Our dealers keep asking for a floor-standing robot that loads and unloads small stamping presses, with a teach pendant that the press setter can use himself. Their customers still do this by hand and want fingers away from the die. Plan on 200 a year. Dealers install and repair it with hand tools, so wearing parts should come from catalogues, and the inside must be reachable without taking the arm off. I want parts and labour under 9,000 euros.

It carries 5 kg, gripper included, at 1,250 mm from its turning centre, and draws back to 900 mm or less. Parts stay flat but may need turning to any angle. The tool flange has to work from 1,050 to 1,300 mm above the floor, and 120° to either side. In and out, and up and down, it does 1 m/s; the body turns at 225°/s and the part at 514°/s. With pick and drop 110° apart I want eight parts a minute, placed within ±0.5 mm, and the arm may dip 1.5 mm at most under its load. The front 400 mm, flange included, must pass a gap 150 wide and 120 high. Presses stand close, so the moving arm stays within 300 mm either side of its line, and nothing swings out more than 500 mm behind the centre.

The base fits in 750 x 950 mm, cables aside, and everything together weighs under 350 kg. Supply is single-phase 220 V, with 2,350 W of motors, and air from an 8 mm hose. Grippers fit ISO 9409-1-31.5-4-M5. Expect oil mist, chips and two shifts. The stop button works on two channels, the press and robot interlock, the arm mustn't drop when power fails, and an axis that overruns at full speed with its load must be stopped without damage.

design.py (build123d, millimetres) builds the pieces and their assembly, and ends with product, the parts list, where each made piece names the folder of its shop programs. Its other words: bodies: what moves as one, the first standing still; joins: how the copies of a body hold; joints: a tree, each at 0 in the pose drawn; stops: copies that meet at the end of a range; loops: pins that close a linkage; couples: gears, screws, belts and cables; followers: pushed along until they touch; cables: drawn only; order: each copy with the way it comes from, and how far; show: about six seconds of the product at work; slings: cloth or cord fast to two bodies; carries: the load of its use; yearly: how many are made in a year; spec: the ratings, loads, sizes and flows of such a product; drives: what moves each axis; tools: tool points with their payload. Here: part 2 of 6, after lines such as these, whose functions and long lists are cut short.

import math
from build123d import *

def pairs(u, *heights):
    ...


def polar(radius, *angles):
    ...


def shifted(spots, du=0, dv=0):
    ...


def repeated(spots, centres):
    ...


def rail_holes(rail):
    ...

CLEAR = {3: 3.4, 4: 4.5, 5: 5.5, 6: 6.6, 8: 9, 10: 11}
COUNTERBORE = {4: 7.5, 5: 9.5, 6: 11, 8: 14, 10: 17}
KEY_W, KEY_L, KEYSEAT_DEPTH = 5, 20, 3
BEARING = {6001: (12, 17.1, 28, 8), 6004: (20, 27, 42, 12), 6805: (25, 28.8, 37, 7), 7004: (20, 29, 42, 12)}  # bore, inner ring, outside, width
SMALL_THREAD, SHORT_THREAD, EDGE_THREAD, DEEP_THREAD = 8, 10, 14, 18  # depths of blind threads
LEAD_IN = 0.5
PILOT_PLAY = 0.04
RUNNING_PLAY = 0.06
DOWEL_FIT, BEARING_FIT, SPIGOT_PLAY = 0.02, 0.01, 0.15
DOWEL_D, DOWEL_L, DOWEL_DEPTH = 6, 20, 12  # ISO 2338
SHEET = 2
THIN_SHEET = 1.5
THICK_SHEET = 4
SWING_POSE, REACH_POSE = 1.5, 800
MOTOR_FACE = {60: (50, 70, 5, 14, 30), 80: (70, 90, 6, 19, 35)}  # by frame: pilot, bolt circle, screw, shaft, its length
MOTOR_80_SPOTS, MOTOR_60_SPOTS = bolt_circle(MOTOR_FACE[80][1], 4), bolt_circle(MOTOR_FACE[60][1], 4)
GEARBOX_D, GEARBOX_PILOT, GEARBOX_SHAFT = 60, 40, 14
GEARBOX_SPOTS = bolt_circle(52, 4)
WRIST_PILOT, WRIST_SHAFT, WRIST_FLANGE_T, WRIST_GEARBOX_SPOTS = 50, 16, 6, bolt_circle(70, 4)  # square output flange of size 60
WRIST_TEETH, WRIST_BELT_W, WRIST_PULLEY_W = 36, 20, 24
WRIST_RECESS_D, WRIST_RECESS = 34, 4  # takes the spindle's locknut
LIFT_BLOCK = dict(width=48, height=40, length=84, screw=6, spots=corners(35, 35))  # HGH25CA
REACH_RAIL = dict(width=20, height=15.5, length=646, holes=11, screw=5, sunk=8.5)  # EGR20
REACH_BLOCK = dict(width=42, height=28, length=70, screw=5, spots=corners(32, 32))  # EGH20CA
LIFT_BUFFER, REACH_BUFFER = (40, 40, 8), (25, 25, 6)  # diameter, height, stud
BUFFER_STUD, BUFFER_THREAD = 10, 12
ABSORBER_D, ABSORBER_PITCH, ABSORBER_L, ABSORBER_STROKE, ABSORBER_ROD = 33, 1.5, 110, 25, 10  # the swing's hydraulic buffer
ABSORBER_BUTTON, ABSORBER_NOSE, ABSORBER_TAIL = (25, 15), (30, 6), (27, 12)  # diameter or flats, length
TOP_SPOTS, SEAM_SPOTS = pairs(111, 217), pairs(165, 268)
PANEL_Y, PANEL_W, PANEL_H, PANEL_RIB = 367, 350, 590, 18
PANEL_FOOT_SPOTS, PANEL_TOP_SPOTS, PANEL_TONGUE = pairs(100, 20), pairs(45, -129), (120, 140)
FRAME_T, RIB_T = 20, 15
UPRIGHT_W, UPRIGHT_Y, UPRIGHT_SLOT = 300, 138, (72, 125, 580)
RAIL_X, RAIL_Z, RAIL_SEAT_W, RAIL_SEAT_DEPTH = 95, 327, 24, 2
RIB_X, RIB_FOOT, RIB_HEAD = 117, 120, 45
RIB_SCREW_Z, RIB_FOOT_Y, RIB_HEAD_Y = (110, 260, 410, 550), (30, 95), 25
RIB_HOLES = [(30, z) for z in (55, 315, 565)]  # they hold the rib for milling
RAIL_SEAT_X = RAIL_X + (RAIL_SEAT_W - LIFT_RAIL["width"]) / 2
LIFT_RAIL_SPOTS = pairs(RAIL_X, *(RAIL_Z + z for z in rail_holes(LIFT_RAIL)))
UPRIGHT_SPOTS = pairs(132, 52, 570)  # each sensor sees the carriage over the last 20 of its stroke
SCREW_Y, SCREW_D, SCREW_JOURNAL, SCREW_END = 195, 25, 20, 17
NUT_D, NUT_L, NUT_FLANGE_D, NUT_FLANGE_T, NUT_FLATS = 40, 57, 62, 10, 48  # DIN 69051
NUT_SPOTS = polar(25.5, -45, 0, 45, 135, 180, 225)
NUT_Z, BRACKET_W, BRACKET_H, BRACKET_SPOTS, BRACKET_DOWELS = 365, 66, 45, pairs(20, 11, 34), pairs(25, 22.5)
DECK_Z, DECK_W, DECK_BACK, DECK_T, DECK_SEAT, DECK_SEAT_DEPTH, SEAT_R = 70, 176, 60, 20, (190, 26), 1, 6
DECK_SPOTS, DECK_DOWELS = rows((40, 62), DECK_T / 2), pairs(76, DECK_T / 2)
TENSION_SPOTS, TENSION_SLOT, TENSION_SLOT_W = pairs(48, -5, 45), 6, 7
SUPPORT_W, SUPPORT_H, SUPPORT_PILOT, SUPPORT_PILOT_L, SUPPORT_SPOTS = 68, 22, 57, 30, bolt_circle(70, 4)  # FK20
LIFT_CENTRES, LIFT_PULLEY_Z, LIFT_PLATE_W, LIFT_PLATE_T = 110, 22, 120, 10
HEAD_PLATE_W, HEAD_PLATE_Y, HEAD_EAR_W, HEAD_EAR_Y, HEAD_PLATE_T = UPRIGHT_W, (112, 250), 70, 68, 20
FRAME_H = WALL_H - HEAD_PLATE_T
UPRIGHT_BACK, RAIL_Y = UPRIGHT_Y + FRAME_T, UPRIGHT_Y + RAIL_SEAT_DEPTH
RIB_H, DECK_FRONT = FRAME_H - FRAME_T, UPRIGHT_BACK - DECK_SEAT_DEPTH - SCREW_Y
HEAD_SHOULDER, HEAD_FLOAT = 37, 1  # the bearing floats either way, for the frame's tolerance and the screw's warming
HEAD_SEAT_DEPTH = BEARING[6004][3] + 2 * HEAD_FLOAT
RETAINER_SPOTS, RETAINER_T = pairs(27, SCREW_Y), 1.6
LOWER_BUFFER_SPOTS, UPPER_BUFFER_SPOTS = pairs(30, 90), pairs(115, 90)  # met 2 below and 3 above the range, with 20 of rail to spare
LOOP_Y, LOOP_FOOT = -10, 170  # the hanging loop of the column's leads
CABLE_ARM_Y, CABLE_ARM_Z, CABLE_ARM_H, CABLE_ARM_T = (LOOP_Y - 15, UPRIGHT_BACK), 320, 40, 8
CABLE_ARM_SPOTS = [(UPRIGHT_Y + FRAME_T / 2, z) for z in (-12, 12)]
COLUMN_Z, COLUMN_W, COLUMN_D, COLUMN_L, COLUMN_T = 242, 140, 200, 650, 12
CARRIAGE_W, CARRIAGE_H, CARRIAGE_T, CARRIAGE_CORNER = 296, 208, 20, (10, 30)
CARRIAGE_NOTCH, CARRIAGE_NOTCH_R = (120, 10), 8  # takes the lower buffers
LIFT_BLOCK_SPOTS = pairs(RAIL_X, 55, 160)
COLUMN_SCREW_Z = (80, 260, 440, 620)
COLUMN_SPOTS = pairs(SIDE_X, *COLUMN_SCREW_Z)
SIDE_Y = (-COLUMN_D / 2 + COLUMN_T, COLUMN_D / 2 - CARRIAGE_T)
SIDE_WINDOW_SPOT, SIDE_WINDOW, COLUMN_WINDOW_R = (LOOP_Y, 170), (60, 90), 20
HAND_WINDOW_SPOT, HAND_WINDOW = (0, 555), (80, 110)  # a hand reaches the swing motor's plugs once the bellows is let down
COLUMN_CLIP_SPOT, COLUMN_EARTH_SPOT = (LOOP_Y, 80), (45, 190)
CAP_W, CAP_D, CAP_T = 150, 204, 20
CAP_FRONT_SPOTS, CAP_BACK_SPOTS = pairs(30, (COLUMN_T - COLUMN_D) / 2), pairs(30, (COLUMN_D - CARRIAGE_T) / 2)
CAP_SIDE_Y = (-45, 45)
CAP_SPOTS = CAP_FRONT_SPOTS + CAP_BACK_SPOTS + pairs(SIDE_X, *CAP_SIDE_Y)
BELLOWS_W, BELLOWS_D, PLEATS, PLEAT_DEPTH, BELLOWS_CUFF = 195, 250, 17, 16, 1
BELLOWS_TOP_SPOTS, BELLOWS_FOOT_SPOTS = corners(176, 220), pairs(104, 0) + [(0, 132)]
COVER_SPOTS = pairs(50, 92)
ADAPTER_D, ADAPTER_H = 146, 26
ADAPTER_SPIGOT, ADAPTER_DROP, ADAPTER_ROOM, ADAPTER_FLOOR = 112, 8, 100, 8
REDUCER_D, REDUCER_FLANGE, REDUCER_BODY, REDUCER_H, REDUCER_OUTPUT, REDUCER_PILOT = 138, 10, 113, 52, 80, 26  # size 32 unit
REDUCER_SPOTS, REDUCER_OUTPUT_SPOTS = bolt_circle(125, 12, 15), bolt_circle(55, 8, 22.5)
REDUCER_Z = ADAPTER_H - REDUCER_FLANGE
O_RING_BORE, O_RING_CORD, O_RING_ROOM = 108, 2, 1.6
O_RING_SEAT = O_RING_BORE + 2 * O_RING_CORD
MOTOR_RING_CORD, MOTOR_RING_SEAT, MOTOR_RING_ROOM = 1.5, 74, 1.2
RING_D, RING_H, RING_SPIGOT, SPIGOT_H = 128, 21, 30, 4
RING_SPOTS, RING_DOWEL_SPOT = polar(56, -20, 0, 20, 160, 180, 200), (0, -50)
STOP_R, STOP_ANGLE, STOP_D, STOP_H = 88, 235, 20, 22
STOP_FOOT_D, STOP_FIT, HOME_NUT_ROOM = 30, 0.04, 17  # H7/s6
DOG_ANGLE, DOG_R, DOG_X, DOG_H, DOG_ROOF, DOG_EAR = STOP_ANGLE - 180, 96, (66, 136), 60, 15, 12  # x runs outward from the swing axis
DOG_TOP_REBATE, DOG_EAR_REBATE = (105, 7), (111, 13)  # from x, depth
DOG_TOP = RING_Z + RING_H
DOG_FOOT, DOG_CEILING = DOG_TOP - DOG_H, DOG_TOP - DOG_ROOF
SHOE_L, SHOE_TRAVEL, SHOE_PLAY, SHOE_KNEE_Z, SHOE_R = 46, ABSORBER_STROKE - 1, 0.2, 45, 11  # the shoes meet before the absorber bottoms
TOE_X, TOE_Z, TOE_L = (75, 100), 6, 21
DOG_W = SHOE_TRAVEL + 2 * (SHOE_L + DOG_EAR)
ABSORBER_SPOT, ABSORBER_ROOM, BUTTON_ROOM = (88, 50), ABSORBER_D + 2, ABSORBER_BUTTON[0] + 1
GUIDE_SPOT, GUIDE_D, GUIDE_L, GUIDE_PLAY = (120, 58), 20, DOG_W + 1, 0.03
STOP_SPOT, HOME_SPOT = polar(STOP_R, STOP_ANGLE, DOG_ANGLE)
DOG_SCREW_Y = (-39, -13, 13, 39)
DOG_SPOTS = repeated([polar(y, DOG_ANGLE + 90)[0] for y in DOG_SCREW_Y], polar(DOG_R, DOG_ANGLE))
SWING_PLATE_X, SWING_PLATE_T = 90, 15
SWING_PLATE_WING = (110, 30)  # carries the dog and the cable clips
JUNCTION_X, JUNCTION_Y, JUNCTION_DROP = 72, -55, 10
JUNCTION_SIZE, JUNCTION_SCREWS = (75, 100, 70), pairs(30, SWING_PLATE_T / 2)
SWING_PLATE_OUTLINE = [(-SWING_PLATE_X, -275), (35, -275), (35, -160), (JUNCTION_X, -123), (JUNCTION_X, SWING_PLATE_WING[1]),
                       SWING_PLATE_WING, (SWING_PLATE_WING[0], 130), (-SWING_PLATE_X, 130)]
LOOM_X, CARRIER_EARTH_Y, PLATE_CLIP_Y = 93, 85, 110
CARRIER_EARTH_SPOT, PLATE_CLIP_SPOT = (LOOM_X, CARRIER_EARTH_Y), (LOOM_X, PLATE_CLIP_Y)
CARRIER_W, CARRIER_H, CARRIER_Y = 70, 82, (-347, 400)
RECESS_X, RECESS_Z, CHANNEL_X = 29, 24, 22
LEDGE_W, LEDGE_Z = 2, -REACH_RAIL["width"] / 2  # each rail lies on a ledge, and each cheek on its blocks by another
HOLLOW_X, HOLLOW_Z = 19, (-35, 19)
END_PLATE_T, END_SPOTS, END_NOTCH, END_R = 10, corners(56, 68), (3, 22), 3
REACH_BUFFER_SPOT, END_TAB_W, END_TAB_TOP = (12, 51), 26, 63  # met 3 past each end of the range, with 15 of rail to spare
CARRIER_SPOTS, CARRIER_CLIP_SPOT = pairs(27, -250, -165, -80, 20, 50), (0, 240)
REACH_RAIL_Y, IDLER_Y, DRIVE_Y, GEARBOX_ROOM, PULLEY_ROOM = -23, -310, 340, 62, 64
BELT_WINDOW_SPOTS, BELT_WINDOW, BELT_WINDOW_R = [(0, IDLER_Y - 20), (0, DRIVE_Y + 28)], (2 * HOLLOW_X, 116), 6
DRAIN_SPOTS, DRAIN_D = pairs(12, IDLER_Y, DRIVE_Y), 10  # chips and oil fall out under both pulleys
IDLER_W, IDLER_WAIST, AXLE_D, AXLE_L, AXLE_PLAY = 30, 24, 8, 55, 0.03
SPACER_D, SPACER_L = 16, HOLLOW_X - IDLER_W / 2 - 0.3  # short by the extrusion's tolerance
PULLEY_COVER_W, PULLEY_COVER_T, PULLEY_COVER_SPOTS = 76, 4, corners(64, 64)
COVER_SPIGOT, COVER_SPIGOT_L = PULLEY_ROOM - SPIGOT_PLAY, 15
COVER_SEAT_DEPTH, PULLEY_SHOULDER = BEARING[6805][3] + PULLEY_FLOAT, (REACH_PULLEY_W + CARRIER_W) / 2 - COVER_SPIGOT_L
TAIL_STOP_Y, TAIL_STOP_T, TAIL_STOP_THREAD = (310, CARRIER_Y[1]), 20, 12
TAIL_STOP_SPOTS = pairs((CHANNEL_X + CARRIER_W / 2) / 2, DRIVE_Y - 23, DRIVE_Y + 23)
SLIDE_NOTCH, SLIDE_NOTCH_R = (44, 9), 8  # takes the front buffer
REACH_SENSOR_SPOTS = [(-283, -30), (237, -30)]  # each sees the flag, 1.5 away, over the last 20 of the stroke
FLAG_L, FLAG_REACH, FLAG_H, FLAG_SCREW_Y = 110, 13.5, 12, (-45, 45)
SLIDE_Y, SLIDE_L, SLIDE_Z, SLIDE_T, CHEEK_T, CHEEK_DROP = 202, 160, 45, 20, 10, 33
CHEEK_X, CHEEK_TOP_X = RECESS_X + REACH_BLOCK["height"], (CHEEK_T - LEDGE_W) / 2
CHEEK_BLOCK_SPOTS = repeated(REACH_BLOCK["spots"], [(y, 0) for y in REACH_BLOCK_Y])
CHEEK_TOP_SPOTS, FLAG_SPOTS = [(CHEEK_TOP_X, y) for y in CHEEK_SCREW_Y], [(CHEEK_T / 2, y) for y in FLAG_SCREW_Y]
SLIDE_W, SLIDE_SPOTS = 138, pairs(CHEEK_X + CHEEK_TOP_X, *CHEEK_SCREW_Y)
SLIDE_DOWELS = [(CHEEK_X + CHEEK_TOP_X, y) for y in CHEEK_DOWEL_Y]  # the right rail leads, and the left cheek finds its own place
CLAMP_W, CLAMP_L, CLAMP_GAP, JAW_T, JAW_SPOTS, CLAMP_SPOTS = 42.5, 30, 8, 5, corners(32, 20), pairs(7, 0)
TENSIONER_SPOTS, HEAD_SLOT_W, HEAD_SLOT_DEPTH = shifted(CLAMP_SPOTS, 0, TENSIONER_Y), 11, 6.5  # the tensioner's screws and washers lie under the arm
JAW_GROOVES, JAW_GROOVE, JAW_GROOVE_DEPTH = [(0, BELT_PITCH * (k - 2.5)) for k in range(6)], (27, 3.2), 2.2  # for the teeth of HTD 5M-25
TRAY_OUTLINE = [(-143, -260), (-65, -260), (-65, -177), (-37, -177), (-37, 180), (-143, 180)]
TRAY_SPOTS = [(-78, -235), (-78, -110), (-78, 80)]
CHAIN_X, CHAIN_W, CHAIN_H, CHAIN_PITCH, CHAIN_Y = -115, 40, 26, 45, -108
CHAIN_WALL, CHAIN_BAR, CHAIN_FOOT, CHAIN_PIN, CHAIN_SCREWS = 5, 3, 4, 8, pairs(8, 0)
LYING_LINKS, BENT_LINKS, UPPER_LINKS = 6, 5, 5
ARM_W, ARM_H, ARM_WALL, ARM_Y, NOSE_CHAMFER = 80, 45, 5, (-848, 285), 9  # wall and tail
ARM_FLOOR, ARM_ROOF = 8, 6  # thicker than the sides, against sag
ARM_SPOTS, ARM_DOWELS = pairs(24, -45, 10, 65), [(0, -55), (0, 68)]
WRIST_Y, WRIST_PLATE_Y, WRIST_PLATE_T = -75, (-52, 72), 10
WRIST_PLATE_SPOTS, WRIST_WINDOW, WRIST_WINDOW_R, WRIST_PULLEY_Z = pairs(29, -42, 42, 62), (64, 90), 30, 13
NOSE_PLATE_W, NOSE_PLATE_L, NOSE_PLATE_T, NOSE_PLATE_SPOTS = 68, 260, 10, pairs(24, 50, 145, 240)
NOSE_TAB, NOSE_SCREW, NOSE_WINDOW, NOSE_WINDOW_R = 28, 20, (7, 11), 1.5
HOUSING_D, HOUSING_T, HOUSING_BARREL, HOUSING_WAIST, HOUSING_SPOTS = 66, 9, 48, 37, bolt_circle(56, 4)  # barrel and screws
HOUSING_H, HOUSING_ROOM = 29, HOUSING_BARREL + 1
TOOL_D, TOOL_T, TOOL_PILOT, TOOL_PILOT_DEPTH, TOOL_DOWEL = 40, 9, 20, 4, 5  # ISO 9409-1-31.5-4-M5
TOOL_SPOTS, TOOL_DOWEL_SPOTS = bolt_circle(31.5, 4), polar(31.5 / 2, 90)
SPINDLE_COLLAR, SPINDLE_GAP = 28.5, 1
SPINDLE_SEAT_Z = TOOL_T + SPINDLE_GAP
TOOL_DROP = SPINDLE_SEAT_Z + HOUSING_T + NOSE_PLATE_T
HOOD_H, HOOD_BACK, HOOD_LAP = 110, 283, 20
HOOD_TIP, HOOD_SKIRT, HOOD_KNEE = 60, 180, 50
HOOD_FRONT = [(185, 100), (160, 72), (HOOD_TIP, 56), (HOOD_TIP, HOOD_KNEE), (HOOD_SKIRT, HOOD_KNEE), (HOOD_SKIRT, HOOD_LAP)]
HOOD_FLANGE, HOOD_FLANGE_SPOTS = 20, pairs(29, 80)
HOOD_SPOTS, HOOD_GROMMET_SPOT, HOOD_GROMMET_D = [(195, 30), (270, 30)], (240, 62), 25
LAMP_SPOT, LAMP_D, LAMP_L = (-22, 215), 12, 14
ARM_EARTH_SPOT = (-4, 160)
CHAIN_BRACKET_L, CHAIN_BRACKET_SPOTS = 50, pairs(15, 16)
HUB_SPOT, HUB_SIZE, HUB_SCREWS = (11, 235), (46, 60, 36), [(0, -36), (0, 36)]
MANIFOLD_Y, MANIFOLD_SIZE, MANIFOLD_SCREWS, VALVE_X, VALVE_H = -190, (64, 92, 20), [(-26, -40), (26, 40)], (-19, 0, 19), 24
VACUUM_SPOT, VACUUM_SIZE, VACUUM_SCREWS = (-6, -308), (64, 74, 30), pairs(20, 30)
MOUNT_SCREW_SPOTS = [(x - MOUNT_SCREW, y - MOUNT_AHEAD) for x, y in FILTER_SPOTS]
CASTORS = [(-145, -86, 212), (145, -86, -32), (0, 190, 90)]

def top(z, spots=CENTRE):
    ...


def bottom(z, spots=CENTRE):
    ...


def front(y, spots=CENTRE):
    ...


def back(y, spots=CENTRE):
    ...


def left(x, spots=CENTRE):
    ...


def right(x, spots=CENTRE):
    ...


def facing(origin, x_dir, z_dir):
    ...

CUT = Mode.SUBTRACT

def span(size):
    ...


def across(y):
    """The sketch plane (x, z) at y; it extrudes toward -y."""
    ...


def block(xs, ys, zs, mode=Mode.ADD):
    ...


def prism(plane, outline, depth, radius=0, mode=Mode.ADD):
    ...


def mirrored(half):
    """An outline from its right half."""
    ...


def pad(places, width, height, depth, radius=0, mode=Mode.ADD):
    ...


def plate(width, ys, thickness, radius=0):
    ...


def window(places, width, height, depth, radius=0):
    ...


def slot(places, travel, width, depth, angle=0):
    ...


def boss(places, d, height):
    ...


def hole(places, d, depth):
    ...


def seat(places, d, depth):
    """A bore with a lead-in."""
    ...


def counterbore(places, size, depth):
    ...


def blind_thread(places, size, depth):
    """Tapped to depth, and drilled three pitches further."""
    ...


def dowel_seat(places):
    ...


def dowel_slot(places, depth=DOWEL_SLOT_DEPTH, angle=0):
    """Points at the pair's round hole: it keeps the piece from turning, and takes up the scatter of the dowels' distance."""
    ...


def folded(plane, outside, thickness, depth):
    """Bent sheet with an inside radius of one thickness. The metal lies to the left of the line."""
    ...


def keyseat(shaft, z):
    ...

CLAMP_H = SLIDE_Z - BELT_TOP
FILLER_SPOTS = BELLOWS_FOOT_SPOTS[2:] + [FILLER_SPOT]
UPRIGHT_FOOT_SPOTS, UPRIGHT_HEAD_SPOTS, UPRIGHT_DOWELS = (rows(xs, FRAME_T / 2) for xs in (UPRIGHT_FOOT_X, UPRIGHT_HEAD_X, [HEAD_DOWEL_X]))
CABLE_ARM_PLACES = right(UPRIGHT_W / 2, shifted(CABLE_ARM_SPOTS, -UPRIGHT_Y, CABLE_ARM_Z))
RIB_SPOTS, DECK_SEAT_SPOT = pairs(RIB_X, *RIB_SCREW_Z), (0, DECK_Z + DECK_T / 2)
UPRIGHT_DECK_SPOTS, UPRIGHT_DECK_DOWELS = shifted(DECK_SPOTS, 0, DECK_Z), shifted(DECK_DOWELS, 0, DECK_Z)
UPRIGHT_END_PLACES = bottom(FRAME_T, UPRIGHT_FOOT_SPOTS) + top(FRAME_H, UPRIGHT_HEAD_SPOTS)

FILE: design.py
def make_upright():
    """Its front is y = 0. Each rail lies in a seat, against the seat's inner shoulder; both bearings of the ball screw are dowelled to the same plate."""
    slot_w, slot_foot, slot_head = UPRIGHT_SLOT
    with BuildPart() as piece:
        block(span(UPRIGHT_W), (0, FRAME_T), (FRAME_T, FRAME_H))
        window(front(0, [(0, (slot_foot + slot_head) / 2)]), slot_w, slot_head - slot_foot, FRAME_T, 12)
        window(front(0, pairs(RAIL_SEAT_X, (FRAME_T + FRAME_H) / 2)), RAIL_SEAT_W, FRAME_H, RAIL_SEAT_DEPTH)
        hole(front(0, LIFT_RAIL_SPOTS), 6, FRAME_T)
        hole(front(0, UPRIGHT_SPOTS), 12, FRAME_T)  # M12 x 1: the right pair takes the sensors, and all four hold the plate for milling
        counterbore(front(0, RIB_SPOTS), 8, FRAME_T)
        window(back(FRAME_T, [DECK_SEAT_SPOT]), *DECK_SEAT, DECK_SEAT_DEPTH, SEAT_R)
        hole(front(0, UPRIGHT_DECK_SPOTS), CLEAR[8], FRAME_T)
        hole(front(0, UPRIGHT_DECK_DOWELS[:1]), DOWEL_D, FRAME_T)
        dowel_slot(back(FRAME_T - DECK_SEAT_DEPTH, UPRIGHT_DECK_DOWELS[1:]))
        blind_thread(UPRIGHT_END_PLACES, 8, DEEP_THREAD)
        dowel_seat(top(FRAME_H, UPRIGHT_DOWELS))
        blind_thread(CABLE_ARM_PLACES, 6, EDGE_THREAD)
    return piece.part


def make_cable_arm():
    """Reaches forward from the upright's edge, and holds the fixed end of the column's cable loop."""
    with BuildPart() as piece:
        block((0, CABLE_ARM_T), CABLE_ARM_Y, span(CABLE_ARM_H))
        hole(right(CABLE_ARM_T, CABLE_ARM_SPOTS), CLEAR[6], CABLE_ARM_T)
        hole(right(CABLE_ARM_T, [(LOOP_Y, 0)]), 4, CABLE_ARM_T)
    return piece.part


RIB_EDGE_PLACES = front(0, [(0, z - FRAME_T) for z in RIB_SCREW_Z]) + bottom(0, [(0, y) for y in RIB_FOOT_Y]) + top(RIB_H, [(0, RIB_HEAD_Y)])


def make_rib():
    with BuildPart() as piece:
        prism(Plane.YZ.offset(-RIB_T / 2), [(0, 0), (RIB_FOOT, 0), (RIB_FOOT, 40), (RIB_HEAD, RIB_H), (0, RIB_H)], RIB_T)
        hole(right(RIB_T / 2, RIB_HOLES), CLEAR[8], RIB_T)
        blind_thread(RIB_EDGE_PLACES, 8, DEEP_THREAD)
    return piece.part


def make_screw_deck():
    """Screwed and dowelled by its front edge into a seat in the upright's back."""
    with BuildPart() as piece:
        plate(DECK_W, (DECK_FRONT, DECK_BACK), DECK_T, 5)
        seat(top(DECK_T), SUPPORT_PILOT, DECK_T)
        hole(top(DECK_T, SUPPORT_SPOTS), 6, DECK_T)
        blind_thread(front(DECK_FRONT, DECK_SPOTS), 8, DEEP_THREAD)
        dowel_seat(front(DECK_FRONT, DECK_DOWELS))
        slot(top(DECK_T, TENSION_SPOTS), TENSION_SLOT, TENSION_SLOT_W, DECK_T, 90)
    return piece.part


def make_lift_motor_plate():
    """Forked round the screw support; it slides under the deck to tension the belt."""
    side, fork, nose = LIFT_PLATE_W / 2, 36, TENSION_SPOTS[0][1] - 12
    with BuildPart() as piece:
        prism(Plane.XY, mirrored([(fork, fork), (fork, nose), (side, nose), (side, LIFT_CENTRES + 44)]), LIFT_PLATE_T, 8)
        seat(top(LIFT_PLATE_T, [(0, LIFT_CENTRES)]), MOTOR_FACE[80][0], LIFT_PLATE_T)
        hole(top(LIFT_PLATE_T, TENSION_SPOTS + shifted(MOTOR_80_SPOTS, 0, LIFT_CENTRES)), 6, LIFT_PLATE_T)
    return piece.part


HEAD_PLATE_SPOTS = TOP_SPOTS + RETAINER_SPOTS + shifted(PANEL_TOP_SPOTS, 0, PANEL_Y)
HEAD_FRAME_SPOTS = shifted(UPRIGHT_HEAD_SPOTS, 0, UPRIGHT_Y) + pairs(RIB_X, UPRIGHT_BACK + RIB_HEAD_Y)
HEAD_DOWELS = shifted(UPRIGHT_DOWELS, 0, UPRIGHT_Y)


def make_head_plate():
    side, ear = HEAD_PLATE_W / 2, HEAD_PLATE_W / 2 - HEAD_EAR_W
    with BuildPart() as piece:
        prism(Plane.XY, mirrored([(ear, HEAD_PLATE_Y[0]), (ear, HEAD_EAR_Y), (side, HEAD_EAR_Y), (side, HEAD_PLATE_Y[1])]), HEAD_PLATE_T, 8)
        seat(bottom(0, [(0, SCREW_Y)]), BEARING[6004][2], HEAD_SEAT_DEPTH)
        hole(top(HEAD_PLATE_T, [(0, SCREW_Y)]), HEAD_SHOULDER, HEAD_PLATE_T)
        counterbore(top(HEAD_PLATE_T, HEAD_FRAME_SPOTS), 8, HEAD_PLATE_T)
        hole(top(HEAD_PLATE_T, HEAD_DOWELS[:1]), DOWEL_D, HEAD_PLATE_T)
        dowel_slot(bottom(0, HEAD_DOWELS[1:]))
        hole(top(HEAD_PLATE_T, UPPER_BUFFER_SPOTS), LIFT_BUFFER[2], HEAD_PLATE_T)
        blind_thread(top(HEAD_PLATE_T, FILLER_SPOTS), 4, SHORT_THREAD)
        hole(top(HEAD_PLATE_T, HEAD_PLATE_SPOTS), 6, HEAD_PLATE_T)
    return piece.part


BRACKET_FACE = COLUMN_D / 2 - SCREW_Y


def make_nut_bracket():
    with BuildPart() as piece:
        plate(BRACKET_W, (BRACKET_FACE, BRACKET_W / 2), BRACKET_H, 2)
        seat(bottom(0), NUT_D, BRACKET_H)
        blind_thread(bottom(0, NUT_SPOTS), 6, DEEP_THREAD)
        blind_thread(front(BRACKET_FACE, BRACKET_SPOTS), 8, DEEP_THREAD)
        dowel_seat(front(BRACKET_FACE, BRACKET_DOWELS))
    return piece.part


CARRIAGE_BLOCK_SPOTS = repeated(LIFT_BLOCK["spots"], LIFT_BLOCK_SPOTS)
CARRIAGE_BRACKET_SPOTS, CARRIAGE_DOWELS = (shifted(spots, 0, NUT_Z - COLUMN_Z) for spots in (BRACKET_SPOTS, BRACKET_DOWELS))


def make_carriage():
    """The column's back wall, widened at its foot for the four blocks. Its front is y = 0; its lower corners clear the frame's toes."""
    side, (cut_w, cut_h) = CARRIAGE_W / 2, CARRIAGE_CORNER
    with BuildPart() as piece:
        prism(across(CARRIAGE_T), mirrored([(side - cut_w, 0), (side, cut_h), (side, CARRIAGE_H), (COLUMN_W / 2, CARRIAGE_H), (COLUMN_W / 2, COLUMN_L)]), CARRIAGE_T)
        fillet(piece.edges().filter_by(Axis.Y).sort_by_distance((0, 0, CARRIAGE_H))[:2], 8)
        window(front(0), CARRIAGE_NOTCH[0], 2 * CARRIAGE_NOTCH[1], CARRIAGE_T, CARRIAGE_NOTCH_R)
        counterbore(front(0, CARRIAGE_BLOCK_SPOTS), 6, CARRIAGE_T)
        counterbore(back(CARRIAGE_T, COLUMN_SPOTS), 6, CARRIAGE_T)
        hole(front(0, CARRIAGE_BRACKET_SPOTS), CLEAR[8], CARRIAGE_T)
        hole(front(0, CARRIAGE_DOWELS[:1]), DOWEL_D, CARRIAGE_T)
        dowel_slot(back(CARRIAGE_T, CARRIAGE_DOWELS[1:]))
        blind_thread(top(COLUMN_L, shifted(CAP_BACK_SPOTS, 0, -SIDE_Y[1])), 6, EDGE_THREAD)
    return piece.part


def make_column_front():
    with BuildPart() as piece:
        block(span(COLUMN_W), (0, COLUMN_T), (0, COLUMN_L))
        counterbore(front(0, COLUMN_SPOTS), 6, COLUMN_T)
        window(front(0, [HAND_WINDOW_SPOT]), *HAND_WINDOW, COLUMN_T, COLUMN_WINDOW_R)
        blind_thread(top(COLUMN_L, shifted(CAP_FRONT_SPOTS, 0, COLUMN_D / 2)), 6, EDGE_THREAD)
    return piece.part


SIDE_EDGE_SPOTS = [(0, z) for z in COLUMN_SCREW_Z]
SIDE_EDGE_PLACES = front(SIDE_Y[0], SIDE_EDGE_SPOTS) + back(SIDE_Y[1], SIDE_EDGE_SPOTS) + top(COLUMN_L, [(0, y) for y in CAP_SIDE_Y])


def make_column_side():
    with BuildPart() as piece:
        block(span(COLUMN_T), SIDE_Y, (0, COLUMN_L))
        window(right(COLUMN_T / 2, [SIDE_WINDOW_SPOT]), *SIDE_WINDOW, COLUMN_T, COLUMN_WINDOW_R)
        hole(right(COLUMN_T / 2, [COLUMN_CLIP_SPOT, COLUMN_EARTH_SPOT]), 4, COLUMN_T)
        blind_thread(SIDE_EDGE_PLACES, 6, EDGE_THREAD)
    return piece.part


def make_column_cap():
    with BuildPart() as piece:
        plate(CAP_W, span(CAP_D), CAP_T, 4)
        seat(top(CAP_T), ADAPTER_SPIGOT, CAP_T)
        counterbore(top(CAP_T, CAP_SPOTS), 6, CAP_T)
        hole(top(CAP_T, REDUCER_SPOTS), 6, CAP_T)
        seat(top(CAP_T, [STOP_SPOT]), STOP_FOOT_D, CAP_T)
        hole(top(CAP_T, [HOME_SPOT]), 8, CAP_T)
        blind_thread(top(CAP_T, COVER_SPOTS), 4, SHORT_THREAD)
    return piece.part


BELLOWS_OPENING = (BELLOWS_W - 2 * PLEAT_DEPTH, BELLOWS_D - 2 * PLEAT_DEPTH)


def make_lower_bellows_frame():
    with BuildPart() as piece:
        plate(BELLOWS_W, span(BELLOWS_D), SHEET, 2)
        pad(top(0, BELLOWS_FOOT_SPOTS[:2]), 15, 15, SHEET)
        pad(top(0, BELLOWS_FOOT_SPOTS[2:]), 15, 15, SHEET)
        window(top(SHEET), *BELLOWS_OPENING, SHEET, 8)
        hole(top(SHEET, BELLOWS_FOOT_SPOTS), CLEAR[4], SHEET)
    return piece.part


def make_upper_bellows_frame():
    with BuildPart() as piece:
        plate(BELLOWS_W, span(BELLOWS_D), THICK_SHEET, 2)
        window(top(THICK_SHEET), *BELLOWS_OPENING, THICK_SHEET, 8)
        hole(top(THICK_SHEET, BELLOWS_TOP_SPOTS), 4, THICK_SHEET)
    return piece.part


def make_cap_cover():
    with BuildPart() as piece:
        plate(BELLOWS_W, span(BELLOWS_D), SHEET, 3)
        hole(top(SHEET), ADAPTER_D + 1, SHEET)
        hole(top(SHEET, [STOP_SPOT]), STOP_D + 1, SHEET)
        hole(top(SHEET, [HOME_SPOT]), HOME_NUT_ROOM, SHEET)
        hole(top(SHEET, BELLOWS_TOP_SPOTS + COVER_SPOTS), CLEAR[4], SHEET)
    return piece.part


# ---------------------------------------------------------------- made pieces: swing

def make_swing_adapter():
    """The motor hangs under it and the reducer's flange lies in its recess; an O-ring at each keeps the grease in."""
    spigot, pilot = ADAPTER_SPIGOT - SPIGOT_PLAY, MOTOR_FACE[80][0]
    with BuildPart() as piece:
        boss(top(0), ADAPTER_D, ADAPTER_H)
        boss(bottom(0), spigot, ADAPTER_DROP)
        rims = piece.edges().filter_by(GeomType.CIRCLE).sort_by(Axis.Z)
        chamfer([rims[0], rims[-1]], LEAD_IN)
        seat(top(ADAPTER_H), REDUCER_D, REDUCER_FLANGE)
        hole(top(REDUCER_Z), O_RING_SEAT, O_RING_ROOM)
        hole(top(REDUCER_Z), ADAPTER_ROOM, REDUCER_Z - ADAPTER_FLOOR)
        hole(bottom(-ADAPTER_DROP), pilot, ADAPTER_DROP + ADAPTER_FLOOR)
        hole(bottom(-ADAPTER_DROP), MOTOR_RING_SEAT, MOTOR_RING_ROOM)
        hole(top(REDUCER_Z, REDUCER_SPOTS), CLEAR[6], REDUCER_Z)
        blind_thread(bottom(-ADAPTER_DROP, MOTOR_80_SPOTS), 6, SHORT_THREAD)
    return piece.part


def make_output_ring():
    with BuildPart() as piece:
        boss(top(0), RING_D, RING_H)
        chamfer(piece.edges().filter_by(GeomType.CIRCLE), LEAD_IN)
        boss(top(RING_H), RING_SPIGOT - PILOT_PLAY, SPIGOT_H)
        boss(bottom(0), REDUCER_PILOT - PILOT_PLAY, SPIGOT_H)
        rims = piece.edges().filter_by(GeomType.CIRCLE).sort_by(Axis.Z)
        chamfer([rims[0], rims[-1]], LEAD_IN)
        counterbore(top(RING_H, REDUCER_OUTPUT_SPOTS), 10, RING_H)
        hole(top(RING_H, RING_SPOTS), 8, RING_H)
        hole(top(RING_H, [RING_DOWEL_SPOT]), DOWEL_D - DOWEL_FIT, RING_H)
    return piece.part


def make_stop_post():
    """Its foot is pressed into the steel cap's whole thickness, and lies between the column's wall and the cover. The thread in its top takes a puller."""
    with BuildPart() as piece:
        boss(bottom(0), STOP_FOOT_D + STOP_FIT, CAP_T)
        chamfer(piece.edges().filter_by(GeomType.CIRCLE), LEAD_IN)
        boss(top(0), STOP_D, SHEET + STOP_H)
        chamfer(piece.edges().sort_by(Axis.Z)[-1], LEAD_IN)
        blind_thread(top(SHEET + STOP_H), 10, SHORT_THREAD)
    return piece.part


DOG_TOP_PLACES = top(DOG_TOP, [(DOG_R, y) for y in DOG_SCREW_Y])


def make_stop_dog():
    """A fork under the swing plate, rebated under the trunk cable. Two shoes slide on a rod between its ears, and the absorber holds them apart.
    Past either end of the range the post pushes one shoe in, while the other stands on its ear."""
    (top_x, top_depth), (ear_x, ear_depth) = DOG_TOP_REBATE, DOG_EAR_REBATE
    with BuildPart() as piece:
        block(DOG_X, span(DOG_W), (DOG_FOOT, DOG_TOP))
        block(DOG_X, span(DOG_W - 2 * DOG_EAR), (DOG_FOOT, DOG_CEILING), CUT)
        block((top_x, DOG_X[1]), span(DOG_W), (DOG_TOP - top_depth, DOG_TOP), CUT)
        block((ear_x, DOG_X[1]), span(DOG_W), (DOG_FOOT, DOG_FOOT + ear_depth), CUT)
        seat(front(-DOG_W / 2, [GUIDE_SPOT]) + back(DOG_W / 2, [GUIDE_SPOT]), GUIDE_D + GUIDE_PLAY, DOG_EAR)
        hole(back(DOG_W / 2, [ABSORBER_SPOT]), ABSORBER_ROOM, DOG_EAR)
        hole(DOG_TOP_PLACES, 8, DOG_ROOF)
    return piece.part


SHOE_OUTLINE = [(TOE_X[0], TOE_Z), (TOE_X[1], TOE_Z), (DOG_X[1], SHOE_KNEE_Z), (DOG_X[1], DOG_CEILING - SHOE_PLAY), (DOG_X[0], DOG_CEILING - SHOE_PLAY),
                (DOG_X[0], DOG_FOOT + TOE_X[0] - DOG_X[0]), (TOE_X[0], DOG_FOOT)]
ABSORBER_SEAT_Y = ABSORBER_BUTTON[1] + ABSORBER_STROKE - SHOE_TRAVEL
ABSORBER_THREAD = SHOE_L - ABSORBER_SEAT_Y - ABSORBER_NOSE[1] + ABSORBER_PITCH


def shoe(hand):
    """From its inner face, y = 0, toward +y (1) or -y (-1). The dog's roof keeps it from turning; its toe meets the post, and passes over the home sensor."""
    near, far = sorted((0, hand * SHOE_L))
    with BuildSketch(across(far)) as section:
        Polygon(*SHOE_OUTLINE, align=None)
        fillet(section.vertices().sort_by_distance(SHOE_OUTLINE[-1])[0], SHOE_R)
    extrude(section.sketch, SHOE_L)
    block(DOG_X, (hand * TOE_L, hand * SHOE_L), (TOE_Z, DOG_FOOT), CUT)
    seat(front(near, [GUIDE_SPOT]) + back(far, [GUIDE_SPOT]), GUIDE_D + RUNNING_PLAY, SHOE_L / 2)


def make_stop_shoe():
    """The absorber's button bears on its inner face."""
    with BuildPart() as piece:
        shoe(-1)
    return piece.part


def make_buffer_shoe():
    """The absorber is screwed in until its nose seats, with threadlocker."""
    mouth = back(SHOE_L, [ABSORBER_SPOT])
    with BuildPart() as piece:
        shoe(1)
        hole(mouth, BUTTON_ROOM, SHOE_L)
        hole(mouth, ABSORBER_D - ABSORBER_PITCH, SHOE_L - ABSORBER_SEAT_Y)
        hole(mouth, ABSORBER_D, ABSORBER_THREAD)
    return piece.part


EDGE_CLIP_PLACES = right(SWING_PLATE_WING[0], [(PLATE_CLIP_Y, SWING_PLATE_T / 2)])
JUNCTION_PLACES = right(JUNCTION_X, shifted(JUNCTION_SCREWS, JUNCTION_Y))

def make_swing_plate():
    with BuildPart() as piece:
        prism(Plane.XY, SWING_PLATE_OUTLINE, SWING_PLATE_T, 8)
        seat(bottom(0), RING_SPIGOT, SWING_PLATE_T)
        counterbore(top(SWING_PLATE_T, RING_SPOTS + DOG_SPOTS), 8, SWING_PLATE_T)
        counterbore(bottom(0, CARRIER_SPOTS), 6, SWING_PLATE_T)
        hole(top(SWING_PLATE_T, [RING_DOWEL_SPOT]), DOWEL_D, SWING_PLATE_T)
        hole(top(SWING_PLATE_T, TRAY_SPOTS), 5, SWING_PLATE_T)
        blind_thread(JUNCTION_PLACES + EDGE_CLIP_PLACES + top(SWING_PLATE_T, [CARRIER_EARTH_SPOT, PLATE_CLIP_SPOT]), 4, SHORT_THREAD)
    return piece.part


# ---------------------------------------------------------------- made pieces: reach

CARRIER_SILL = [(CARRIER_W / 2, -CARRIER_H / 2), (CARRIER_W / 2, -RECESS_Z), (RECESS_X + LEDGE_W, -RECESS_Z)]
CARRIER_LIP = [(RECESS_X, RECESS_Z), (CARRIER_W / 2, RECESS_Z), (CARRIER_W / 2, CARRIER_H / 2), (CHANNEL_X, CARRIER_H / 2), (CHANNEL_X, RECESS_Z)]
CARRIER_SECTION = mirrored(CARRIER_SILL + [(RECESS_X + LEDGE_W, LEDGE_Z), (RECESS_X, LEDGE_Z)] + CARRIER_LIP)
CARRIER_FLOOR = CARRIER_H / 2 + HOLLOW_Z[0]
REACH_RAIL_SPOTS = [(REACH_RAIL_Y + y, 0) for y in rail_holes(REACH_RAIL)]
CARRIER_SIDE_SPOTS = shifted(PULLEY_COVER_SPOTS, DRIVE_Y) + REACH_SENSOR_SPOTS
CARRIER_EDGE_PLACES = front(CARRIER_Y[0], END_SPOTS) + back(CARRIER_Y[1], END_SPOTS) + bottom(-CARRIER_H / 2, CARRIER_SPOTS)


def make_carrier_beam():
    """An extrusion: a rail recess in each side, the belt's upper run in the channel, its return run in the hollow."""
    side, wall, (nose, tail) = CARRIER_W / 2, RECESS_X - HOLLOW_X, CARRIER_Y
    with BuildPart() as piece:
        prism(across(tail), CARRIER_SECTION, tail - nose)
        block((-HOLLOW_X, HOLLOW_X), CARRIER_Y, HOLLOW_Z, CUT)
        window(top(RECESS_Z, BELT_WINDOW_SPOTS), *BELT_WINDOW, RECESS_Z - HOLLOW_Z[1], BELT_WINDOW_R)
        hole(left(-side, [(DRIVE_Y, 0)]), GEARBOX_ROOM, side - RECESS_X)
        seat(left(-RECESS_X, [(DRIVE_Y, 0)]), GEARBOX_PILOT, wall)
        hole(left(-RECESS_X, shifted(GEARBOX_SPOTS, DRIVE_Y)), CLEAR[5], wall)
        hole(right(side, [(DRIVE_Y, 0)]), PULLEY_ROOM, side - HOLLOW_X)
        seat(left(-RECESS_X, [(IDLER_Y, 0)]), AXLE_D + AXLE_PLAY, wall)
        hole(right(RECESS_X, [(IDLER_Y, 0)]), AXLE_D - DOWEL_FIT, wall)
        hole(left(-RECESS_X, REACH_RAIL_SPOTS) + right(RECESS_X, REACH_RAIL_SPOTS), 5, wall)
        hole(bottom(-CARRIER_H / 2, [CARRIER_CLIP_SPOT]), 4, CARRIER_FLOOR)
        hole(bottom(-CARRIER_H / 2, DRAIN_SPOTS), DRAIN_D, CARRIER_FLOOR)
        blind_thread(top(CARRIER_H / 2, TAIL_STOP_SPOTS), 5, TAIL_STOP_THREAD)
        blind_thread(CARRIER_EDGE_PLACES, 6, EDGE_THREAD)
        blind_thread(right(side, CARRIER_SIDE_SPOTS), 3, SMALL_THREAD)
    return piece.part


def make_end_plate():
    """Notched in line with the rails. Its tab stands under the arm: in front it carries a buffer, and behind it backs the tail stop."""
    (x, _), (notch_depth, notch_h) = REACH_BUFFER_SPOT, END_NOTCH
    with BuildPart() as piece:
        plate(CARRIER_W, span(CARRIER_H), END_PLATE_T)
        block((x - END_TAB_W / 2, x + END_TAB_W / 2), (0, END_TAB_TOP), (0, END_PLATE_T))
        fillet(piece.edges().filter_by(Axis.Z), END_R)
        window(top(END_PLATE_T, pairs(CARRIER_W / 2 + notch_depth, 0)), 4 * notch_depth, notch_h, END_PLATE_T, END_R)
        hole(top(END_PLATE_T, END_SPOTS), CLEAR[6], END_PLATE_T)
        hole(top(END_PLATE_T, [REACH_BUFFER_SPOT]), REACH_BUFFER[2], END_PLATE_T)
    return piece.part


TAIL_BUFFER_PLACES = front(TAIL_STOP_Y[0], shifted([REACH_BUFFER_SPOT], 0, -CARRIER_H / 2))


def make_tail_stop():
    """Lies on the carrier's lips against the rear end plate. It carries the rear buffer, and covers the drive pulley."""
    with BuildPart() as piece:
        plate(CARRIER_W, TAIL_STOP_Y, TAIL_STOP_T)
        hole(top(TAIL_STOP_T, TAIL_STOP_SPOTS), CLEAR[5], TAIL_STOP_T)
        blind_thread(TAIL_BUFFER_PLACES, REACH_BUFFER[2], BUFFER_THREAD)
    return piece.part


def make_pulley_cover():
    """Carries the drive pulley's outer bearing. It finds its place on that bearing, and is screwed tight while the belt is slack."""
    with BuildPart() as piece:
        plate(PULLEY_COVER_W, span(PULLEY_COVER_W), PULLEY_COVER_T, 4)
        boss(bottom(0), COVER_SPIGOT, COVER_SPIGOT_L)
        chamfer(piece.edges().sort_by(Axis.Z)[0], LEAD_IN)
        seat(bottom(-COVER_SPIGOT_L), BEARING[6805][2], COVER_SEAT_DEPTH)
        hole(top(PULLEY_COVER_T, PULLEY_COVER_SPOTS), CLEAR[3], PULLEY_COVER_T)
    return piece.part


def make_idler_spacer():
    """A collared bush, pressed into its bearing on the bench with the inner ring backed.
    The two butt in the idler's middle, so the axle's press force goes from bush to bush into the beam, and never through the balls."""
    with BuildPart() as piece:
        boss(top(0), SPACER_D, SPACER_L)
        boss(bottom(0), BEARING[6001][0] + BEARING_FIT, IDLER_W / 2)
        chamfer(piece.edges().sort_by(Axis.Z)[0], LEAD_IN)
        seat(top(SPACER_L) + bottom(-IDLER_W / 2), AXLE_D - BEARING_FIT, IDLER_W / 2)
    return piece.part


CHEEK_DOWEL_PLACES = top(SLIDE_Z, shifted(SLIDE_DOWELS, -CHEEK_X))


def make_cheek():
    with BuildPart() as piece:
        block((0, CHEEK_T), span(SLIDE_L), (-CHEEK_DROP, SLIDE_Z))
        block((-LEDGE_W, 0), span(SLIDE_L), (REACH_BLOCK["width"] / 2, SLIDE_Z))
        counterbore(right(CHEEK_T, CHEEK_BLOCK_SPOTS), 5, CHEEK_T)
        blind_thread(top(SLIDE_Z, CHEEK_TOP_SPOTS), 5, EDGE_THREAD)
        dowel_seat(CHEEK_DOWEL_PLACES)
        blind_thread(bottom(-CHEEK_DROP, FLAG_SPOTS), 4, SHORT_THREAD)
    return piece.part


def make_sensor_flag():
    """A steel angle under the right cheek; its upright leg passes the two reach sensors."""
    underside = -CHEEK_DROP - SHEET
    with BuildPart() as piece:
        folded(across(FLAG_L / 2), [(-FLAG_REACH, underside + FLAG_H), (-FLAG_REACH, underside), (CHEEK_T + SHEET, underside)], SHEET, FLAG_L)
        hole(bottom(underside, FLAG_SPOTS), CLEAR[4], SHEET)
    return piece.part


def make_slide_plate():
    with BuildPart() as piece:
        plate(SLIDE_W, span(SLIDE_L), SLIDE_T)
        window(top(SLIDE_T, [(REACH_BUFFER_SPOT[0], -SLIDE_L / 2)]), SLIDE_NOTCH[0], 2 * SLIDE_NOTCH[1], SLIDE_T, SLIDE_NOTCH_R)
        counterbore(top(SLIDE_T, SLIDE_SPOTS + CLAMP_SPOTS), 5, SLIDE_T)
        slot(top(SLIDE_T, TENSIONER_SPOTS), TENSION_SLOT, CLEAR[5], SLIDE_T, 90)
        slot(top(SLIDE_T, TENSIONER_SPOTS), TENSION_SLOT, HEAD_SLOT_W, HEAD_SLOT_DEPTH, 90)
        hole(top(SLIDE_T, ARM_SPOTS), 6, SLIDE_T)
        hole(top(SLIDE_T, SLIDE_DOWELS[:1]), DOWEL_D, SLIDE_T)
        dowel_slot(bottom(0, SLIDE_DOWELS[1:]), angle=90)
        dowel_seat(top(SLIDE_T, ARM_DOWELS))
    return piece.part


JACK_SPOT = [(0, 5)]


def make_belt_clamp():
    """Holds one end of the belt under the slide plate."""
    with BuildPart() as piece:
        plate(CLAMP_W, span(CLAMP_L), CLAMP_H, 2)
        counterbore(top(CLAMP_H, JAW_SPOTS), 4, CLAMP_H)
        hole(top(CLAMP_H, CLAMP_SPOTS), 5, CLAMP_H)
        blind_thread(back(CLAMP_L / 2, JACK_SPOT), 5, DEEP_THREAD)
    return piece.part


def make_belt_tensioner():
    """Holds the belt's other end; a jack screw draws it toward the clamp, and two screws then lock it to the slide plate."""
    with BuildPart() as piece:
        plate(CLAMP_W, span(CLAMP_L), CLAMP_H, 2)
        counterbore(top(CLAMP_H, JAW_SPOTS), 4, CLAMP_H)
        hole(top(CLAMP_H, CLAMP_SPOTS), 5, CLAMP_H)
        hole(back(CLAMP_L / 2, JACK_SPOT), CLEAR[5], CLAMP_L)
    return piece.part


def make_belt_jaw():
    """Grooved for six of the belt's teeth, and thin enough to run in the carrier's channel."""
    length, width = JAW_GROOVE
    with BuildPart() as piece:
        plate(CLAMP_W, span(CLAMP_L), JAW_T, 2)
        slot(top(JAW_T, JAW_GROOVES), length - width, width, JAW_GROOVE_DEPTH)
        hole(top(JAW_T, JAW_SPOTS), 4, JAW_T)
    return piece.part


TRAY_CHAIN_SPOTS = shifted(CHAIN_SCREWS, CHAIN_X, CHAIN_Y + (LYING_LINKS - 1) * CHAIN_PITCH + 31)


def make_chain_tray():
    with BuildPart() as piece:
        prism(Plane.XY, TRAY_OUTLINE, THICK_SHEET, 2)
        hole(top(THICK_SHEET, TRAY_SPOTS), CLEAR[5], THICK_SHEET)
        hole(top(THICK_SHEET, TRAY_CHAIN_SPOTS), 4, THICK_SHEET)
    return piece.part


# ---------------------------------------------------------------- made pieces: arm

def chain_headings(rolled=0):
    """The direction of each link, from the last lying one to the moving end, once so many links have rolled onto the tray."""
    step = 180 / BENT_LINKS
    return [180] * (1 + rolled) + [180 - step * (k + 0.5) for k in range(BENT_LINKS)] + [0] * (UPPER_LINKS + 1 - rolled)


def chain_pins():
    pins = [(CHAIN_Y, THICK_SHEET + (CHAIN_H - CARRIER_H) / 2)]
    for heading in chain_headings()[1:-1]:
        pins += shifted(polar(CHAIN_PITCH, heading), *pins[-1])
    return pins


CHAIN_PINS = chain_pins()
CHAIN_END_Y = CHAIN_PINS[-1][0] + 31
CHAIN_END_Z = CHAIN_PINS[-1][1] - CHAIN_H / 2 - SLIDE_Z - SLIDE_T
BEAM_DOWELS = shifted(ARM_DOWELS, 0, SLIDE_Y)
KEYHOLE_SPOTS = shifted(TENSIONER_SPOTS, 0, SLIDE_Y)  # a key reaches the tensioner's screws through the arm
NOSE_SCREW_SPOTS = [(ARM_Y[0] + NOSE_SCREW, ARM_H / 2)]
NOSE_SCREW_PLACES = left(-ARM_W / 2, NOSE_SCREW_SPOTS) + right(ARM_W / 2, NOSE_SCREW_SPOTS)
ARM_SIDE_PLACES = left(-ARM_W / 2, HOOD_SPOTS + shifted(CHAIN_BRACKET_SPOTS, CHAIN_END_Y)) + right(ARM_W / 2, HOOD_SPOTS)
ARM_TOP_SPOTS = [ARM_EARTH_SPOT, *HOOD_FLANGE_SPOTS, *shifted(HUB_SCREWS, *HUB_SPOT),
                 *shifted(MANIFOLD_SCREWS, 0, MANIFOLD_Y), *shifted(VACUUM_SCREWS, *VACUUM_SPOT)]


def make_arm_beam():
    with BuildPart() as piece:
        block(span(ARM_W), ARM_Y, (0, ARM_H))
        chamfer(piece.edges().filter_by(Axis.Z).group_by(Axis.Y)[0], NOSE_CHAMFER)
        block(span(ARM_W - 2 * ARM_WALL), ARM_Y, (ARM_FLOOR, ARM_H - ARM_ROOF), CUT)
        # floor
        hole(bottom(0, [(0, -REACH_POSE)]), HOUSING_ROOM, ARM_FLOOR)
        hole(bottom(0, shifted(NOSE_PLATE_SPOTS, 0, -REACH_POSE)), 5, ARM_FLOOR)
        hole(bottom(0, shifted(ARM_SPOTS, 0, SLIDE_Y)), CLEAR[6], ARM_FLOOR)
        hole(bottom(0, KEYHOLE_SPOTS), COUNTERBORE[6], ARM_FLOOR)
        hole(bottom(0, BEAM_DOWELS[:1]), DOWEL_D, ARM_FLOOR)
        dowel_slot(bottom(0, BEAM_DOWELS[1:]), ARM_FLOOR, 90)
        # roof
        hole(top(ARM_H, shifted(ARM_SPOTS, 0, SLIDE_Y) + KEYHOLE_SPOTS), COUNTERBORE[6], ARM_ROOF)
        window(top(ARM_H, [(0, WRIST_Y)]), *WRIST_WINDOW, ARM_ROOF, WRIST_WINDOW_R)
        hole(top(ARM_H, shifted(WRIST_PLATE_SPOTS, 0, WRIST_Y)), 5, ARM_ROOF)
        hole(top(ARM_H, ARM_TOP_SPOTS), 4, ARM_ROOF)
        hole(top(ARM_H, MOUNT_SCREW_SPOTS), 3, ARM_ROOF)
        # sides
        hole(NOSE_SCREW_PLACES, 3, ARM_WALL)
        hole(ARM_SIDE_PLACES, 4, ARM_WALL)
    return piece.part


NOSE_SIDE, NOSE_CUT = ARM_W / 2 + THIN_SHEET, NOSE_CHAMFER + 0.5
NOSE_WINDOWS = [facing((hand * (NOSE_SIDE - NOSE_CUT / 2), NOSE_CUT / 2 - THIN_SHEET, ARM_H / 2), (1, hand, 0), (hand, -1, 0)) for hand in (-1, 1)]


def make_nose_cover():
    """Wraps the arm's end, y = 0."""
    side, cut = NOSE_SIDE, NOSE_CUT
    plan = mirrored([(side - cut, -THIN_SHEET), (side, cut - THIN_SHEET), (side, NOSE_TAB)])
    with BuildPart() as piece:
        folded(Plane.XY, plan[3:] + plan[:3], THIN_SHEET, ARM_H)
        window(NOSE_WINDOWS, *NOSE_WINDOW, THIN_SHEET, NOSE_WINDOW_R)
        hole(right(side, [(NOSE_SCREW, ARM_H / 2)]), CLEAR[3], 2 * side)
    return piece.part


def make_nose_plate():
    with BuildPart() as piece:
        plate(NOSE_PLATE_W, (0, NOSE_PLATE_L), NOSE_PLATE_T)
        boss(top(0), NOSE_PLATE_W, NOSE_PLATE_T)
        seat(bottom(0), HOUSING_BARREL, NOSE_PLATE_T)
        hole(bottom(0, HOUSING_SPOTS), 4, NOSE_PLATE_T)
        counterbore(bottom(0, NOSE_PLATE_SPOTS), 5, NOSE_PLATE_T)
    return piece.part


def make_spindle_housing():
    """Two angular-contact bearings stand back to back: the wide face of each outer ring lies on the waist."""
    _, _, outside, width = BEARING[7004]
    with BuildPart() as piece:
        boss(top(0), HOUSING_D, HOUSING_T)
        boss(top(0), HOUSING_BARREL - PILOT_PLAY, HOUSING_H)
        rims = piece.edges().filter_by(GeomType.CIRCLE).sort_by(Axis.Z)
        chamfer([rims[0], rims[-1]], LEAD_IN)
        hole(top(HOUSING_H), HOUSING_WAIST, HOUSING_H)
        seat(top(HOUSING_H) + bottom(0), outside - BEARING_FIT, width)
        counterbore(bottom(0, HOUSING_SPOTS), 4, HOUSING_T)
    return piece.part


SPINDLE_SPACER_BORE, SPINDLE_SPACER_L = BEARING[7004][0] + 0.1, HOUSING_H - 2 * BEARING[7004][3]


def make_spindle_spacer():
    """Between the inner rings: the locknut clamps through it. Its length is matched to the pair at assembly, for a light preload."""
    with BuildPart() as piece:
        boss(top(0), SPINDLE_COLLAR, SPINDLE_SPACER_L)
        hole(top(SPINDLE_SPACER_L), SPINDLE_SPACER_BORE, SPINDLE_SPACER_L)
    return piece.part


SPINDLE_PULLEY_Z = TOOL_DROP + WRIST_PULLEY_Z
SPINDLE_STUB_Z, SPINDLE_L = SPINDLE_PULLEY_Z + WRIST_RECESS, SPINDLE_PULLEY_Z + WRIST_PULLEY_W
SPINDLE_KEY_Z = SPINDLE_STUB_Z + 1 + KEY_L / 2
SPINDLE_THREAD_Z = (SPINDLE_SEAT_Z + HOUSING_H - 1.5, SPINDLE_STUB_Z)


def make_spindle():
    """Tool flange, bearing seats, M20 x 1 for the locknut, and a keyed stub for the pulley."""
    with BuildPart() as piece:
        boss(top(0), TOOL_D, TOOL_T)
        chamfer(piece.edges().filter_by(GeomType.CIRCLE), LEAD_IN)
        boss(top(0), SPINDLE_COLLAR, SPINDLE_SEAT_Z)
        for d, height in ((BEARING[7004][0], SPINDLE_STUB_Z), (WRIST_SHAFT, SPINDLE_L)):
            boss(top(0), d, height)
            chamfer(piece.edges().sort_by(Axis.Z)[-1], 1)
        seat(bottom(0), TOOL_PILOT, TOOL_PILOT_DEPTH)
        hole(bottom(0, TOOL_SPOTS), 5, SPINDLE_SEAT_Z)
        hole(bottom(0, TOOL_DOWEL_SPOTS), TOOL_DOWEL, SPINDLE_SEAT_Z)
        keyseat(WRIST_SHAFT, SPINDLE_KEY_Z)
    return piece.part


def make_wrist_motor_plate():
    with BuildPart() as piece:
        plate(ARM_W - 4, WRIST_PLATE_Y, WRIST_PLATE_T, 4)
        seat(top(WRIST_PLATE_T), WRIST_PILOT, WRIST_PLATE_T)
        hole(top(WRIST_PLATE_T, WRIST_GEARBOX_SPOTS), 5, WRIST_PLATE_T)
        slot(top(WRIST_PLATE_T, WRIST_PLATE_SPOTS), TENSION_SLOT, CLEAR[5], WRIST_PLATE_T, 90)
    return piece.part


def make_chain_bracket():
    """An angle on the arm's left side, x = 0, under the chain's moving end."""
    chain = CHAIN_X + ARM_W / 2
    with BuildPart() as piece:
        folded(across(CHAIN_BRACKET_L / 2), [(0, 6), (0, CHAIN_END_Z), (chain - CHAIN_W / 2, CHAIN_END_Z)], THICK_SHEET, CHAIN_BRACKET_L)
        hole(right(0, CHAIN_BRACKET_SPOTS), CLEAR[4], THICK_SHEET)
        hole(top(CHAIN_END_Z, shifted(CHAIN_SCREWS, chain)), 4, THICK_SHEET)
    return piece.part


def make_tail_hood():
    side, flange_end = ARM_W / 2 + SHEET, HOOD_SKIRT - 3
    flanges = mirrored([(side - HOOD_FLANGE, ARM_H), (side, ARM_H), (side, HOOD_KNEE)])
    flap_y, flap_w = HOOD_BACK + 4 * SHEET, ARM_W - 6
    with BuildPart() as piece:
        folded(across(HOOD_BACK), mirrored([(side, HOOD_LAP), (side, HOOD_H)]), SHEET, HOOD_BACK - HOOD_TIP)
        prism(Plane.YZ.offset(-side), [(0, HOOD_H), (HOOD_FRONT[0][0], HOOD_H), *HOOD_FRONT, (0, HOOD_LAP)], 2 * side, mode=CUT)
        folded(Plane.YZ.offset(-flap_w / 2), [(flap_y, 2), (flap_y, HOOD_H), (HOOD_BACK, HOOD_H)], SHEET, flap_w)
        for flange in (flanges[:3], flanges[3:]):
            folded(across(flange_end), flange, SHEET, flange_end - HOOD_TIP)
        hole(bottom(ARM_H, HOOD_FLANGE_SPOTS), CLEAR[4], SHEET)
        hole(right(side, HOOD_SPOTS), CLEAR[4], 2 * side)
        hole(left(-side, [HOOD_GROMMET_SPOT]), HOOD_GROMMET_D, SHEET)
        hole(top(HOOD_H, [LAMP_SPOT]), LAMP_D + 0.5, SHEET)
    return piece.part


# ---------------------------------------------------------------- made pieces: pendant stand

CASTOR_PLACES = [Pos(x, y) * Rot(0, 0, angle) for x, y, angle in CASTORS]
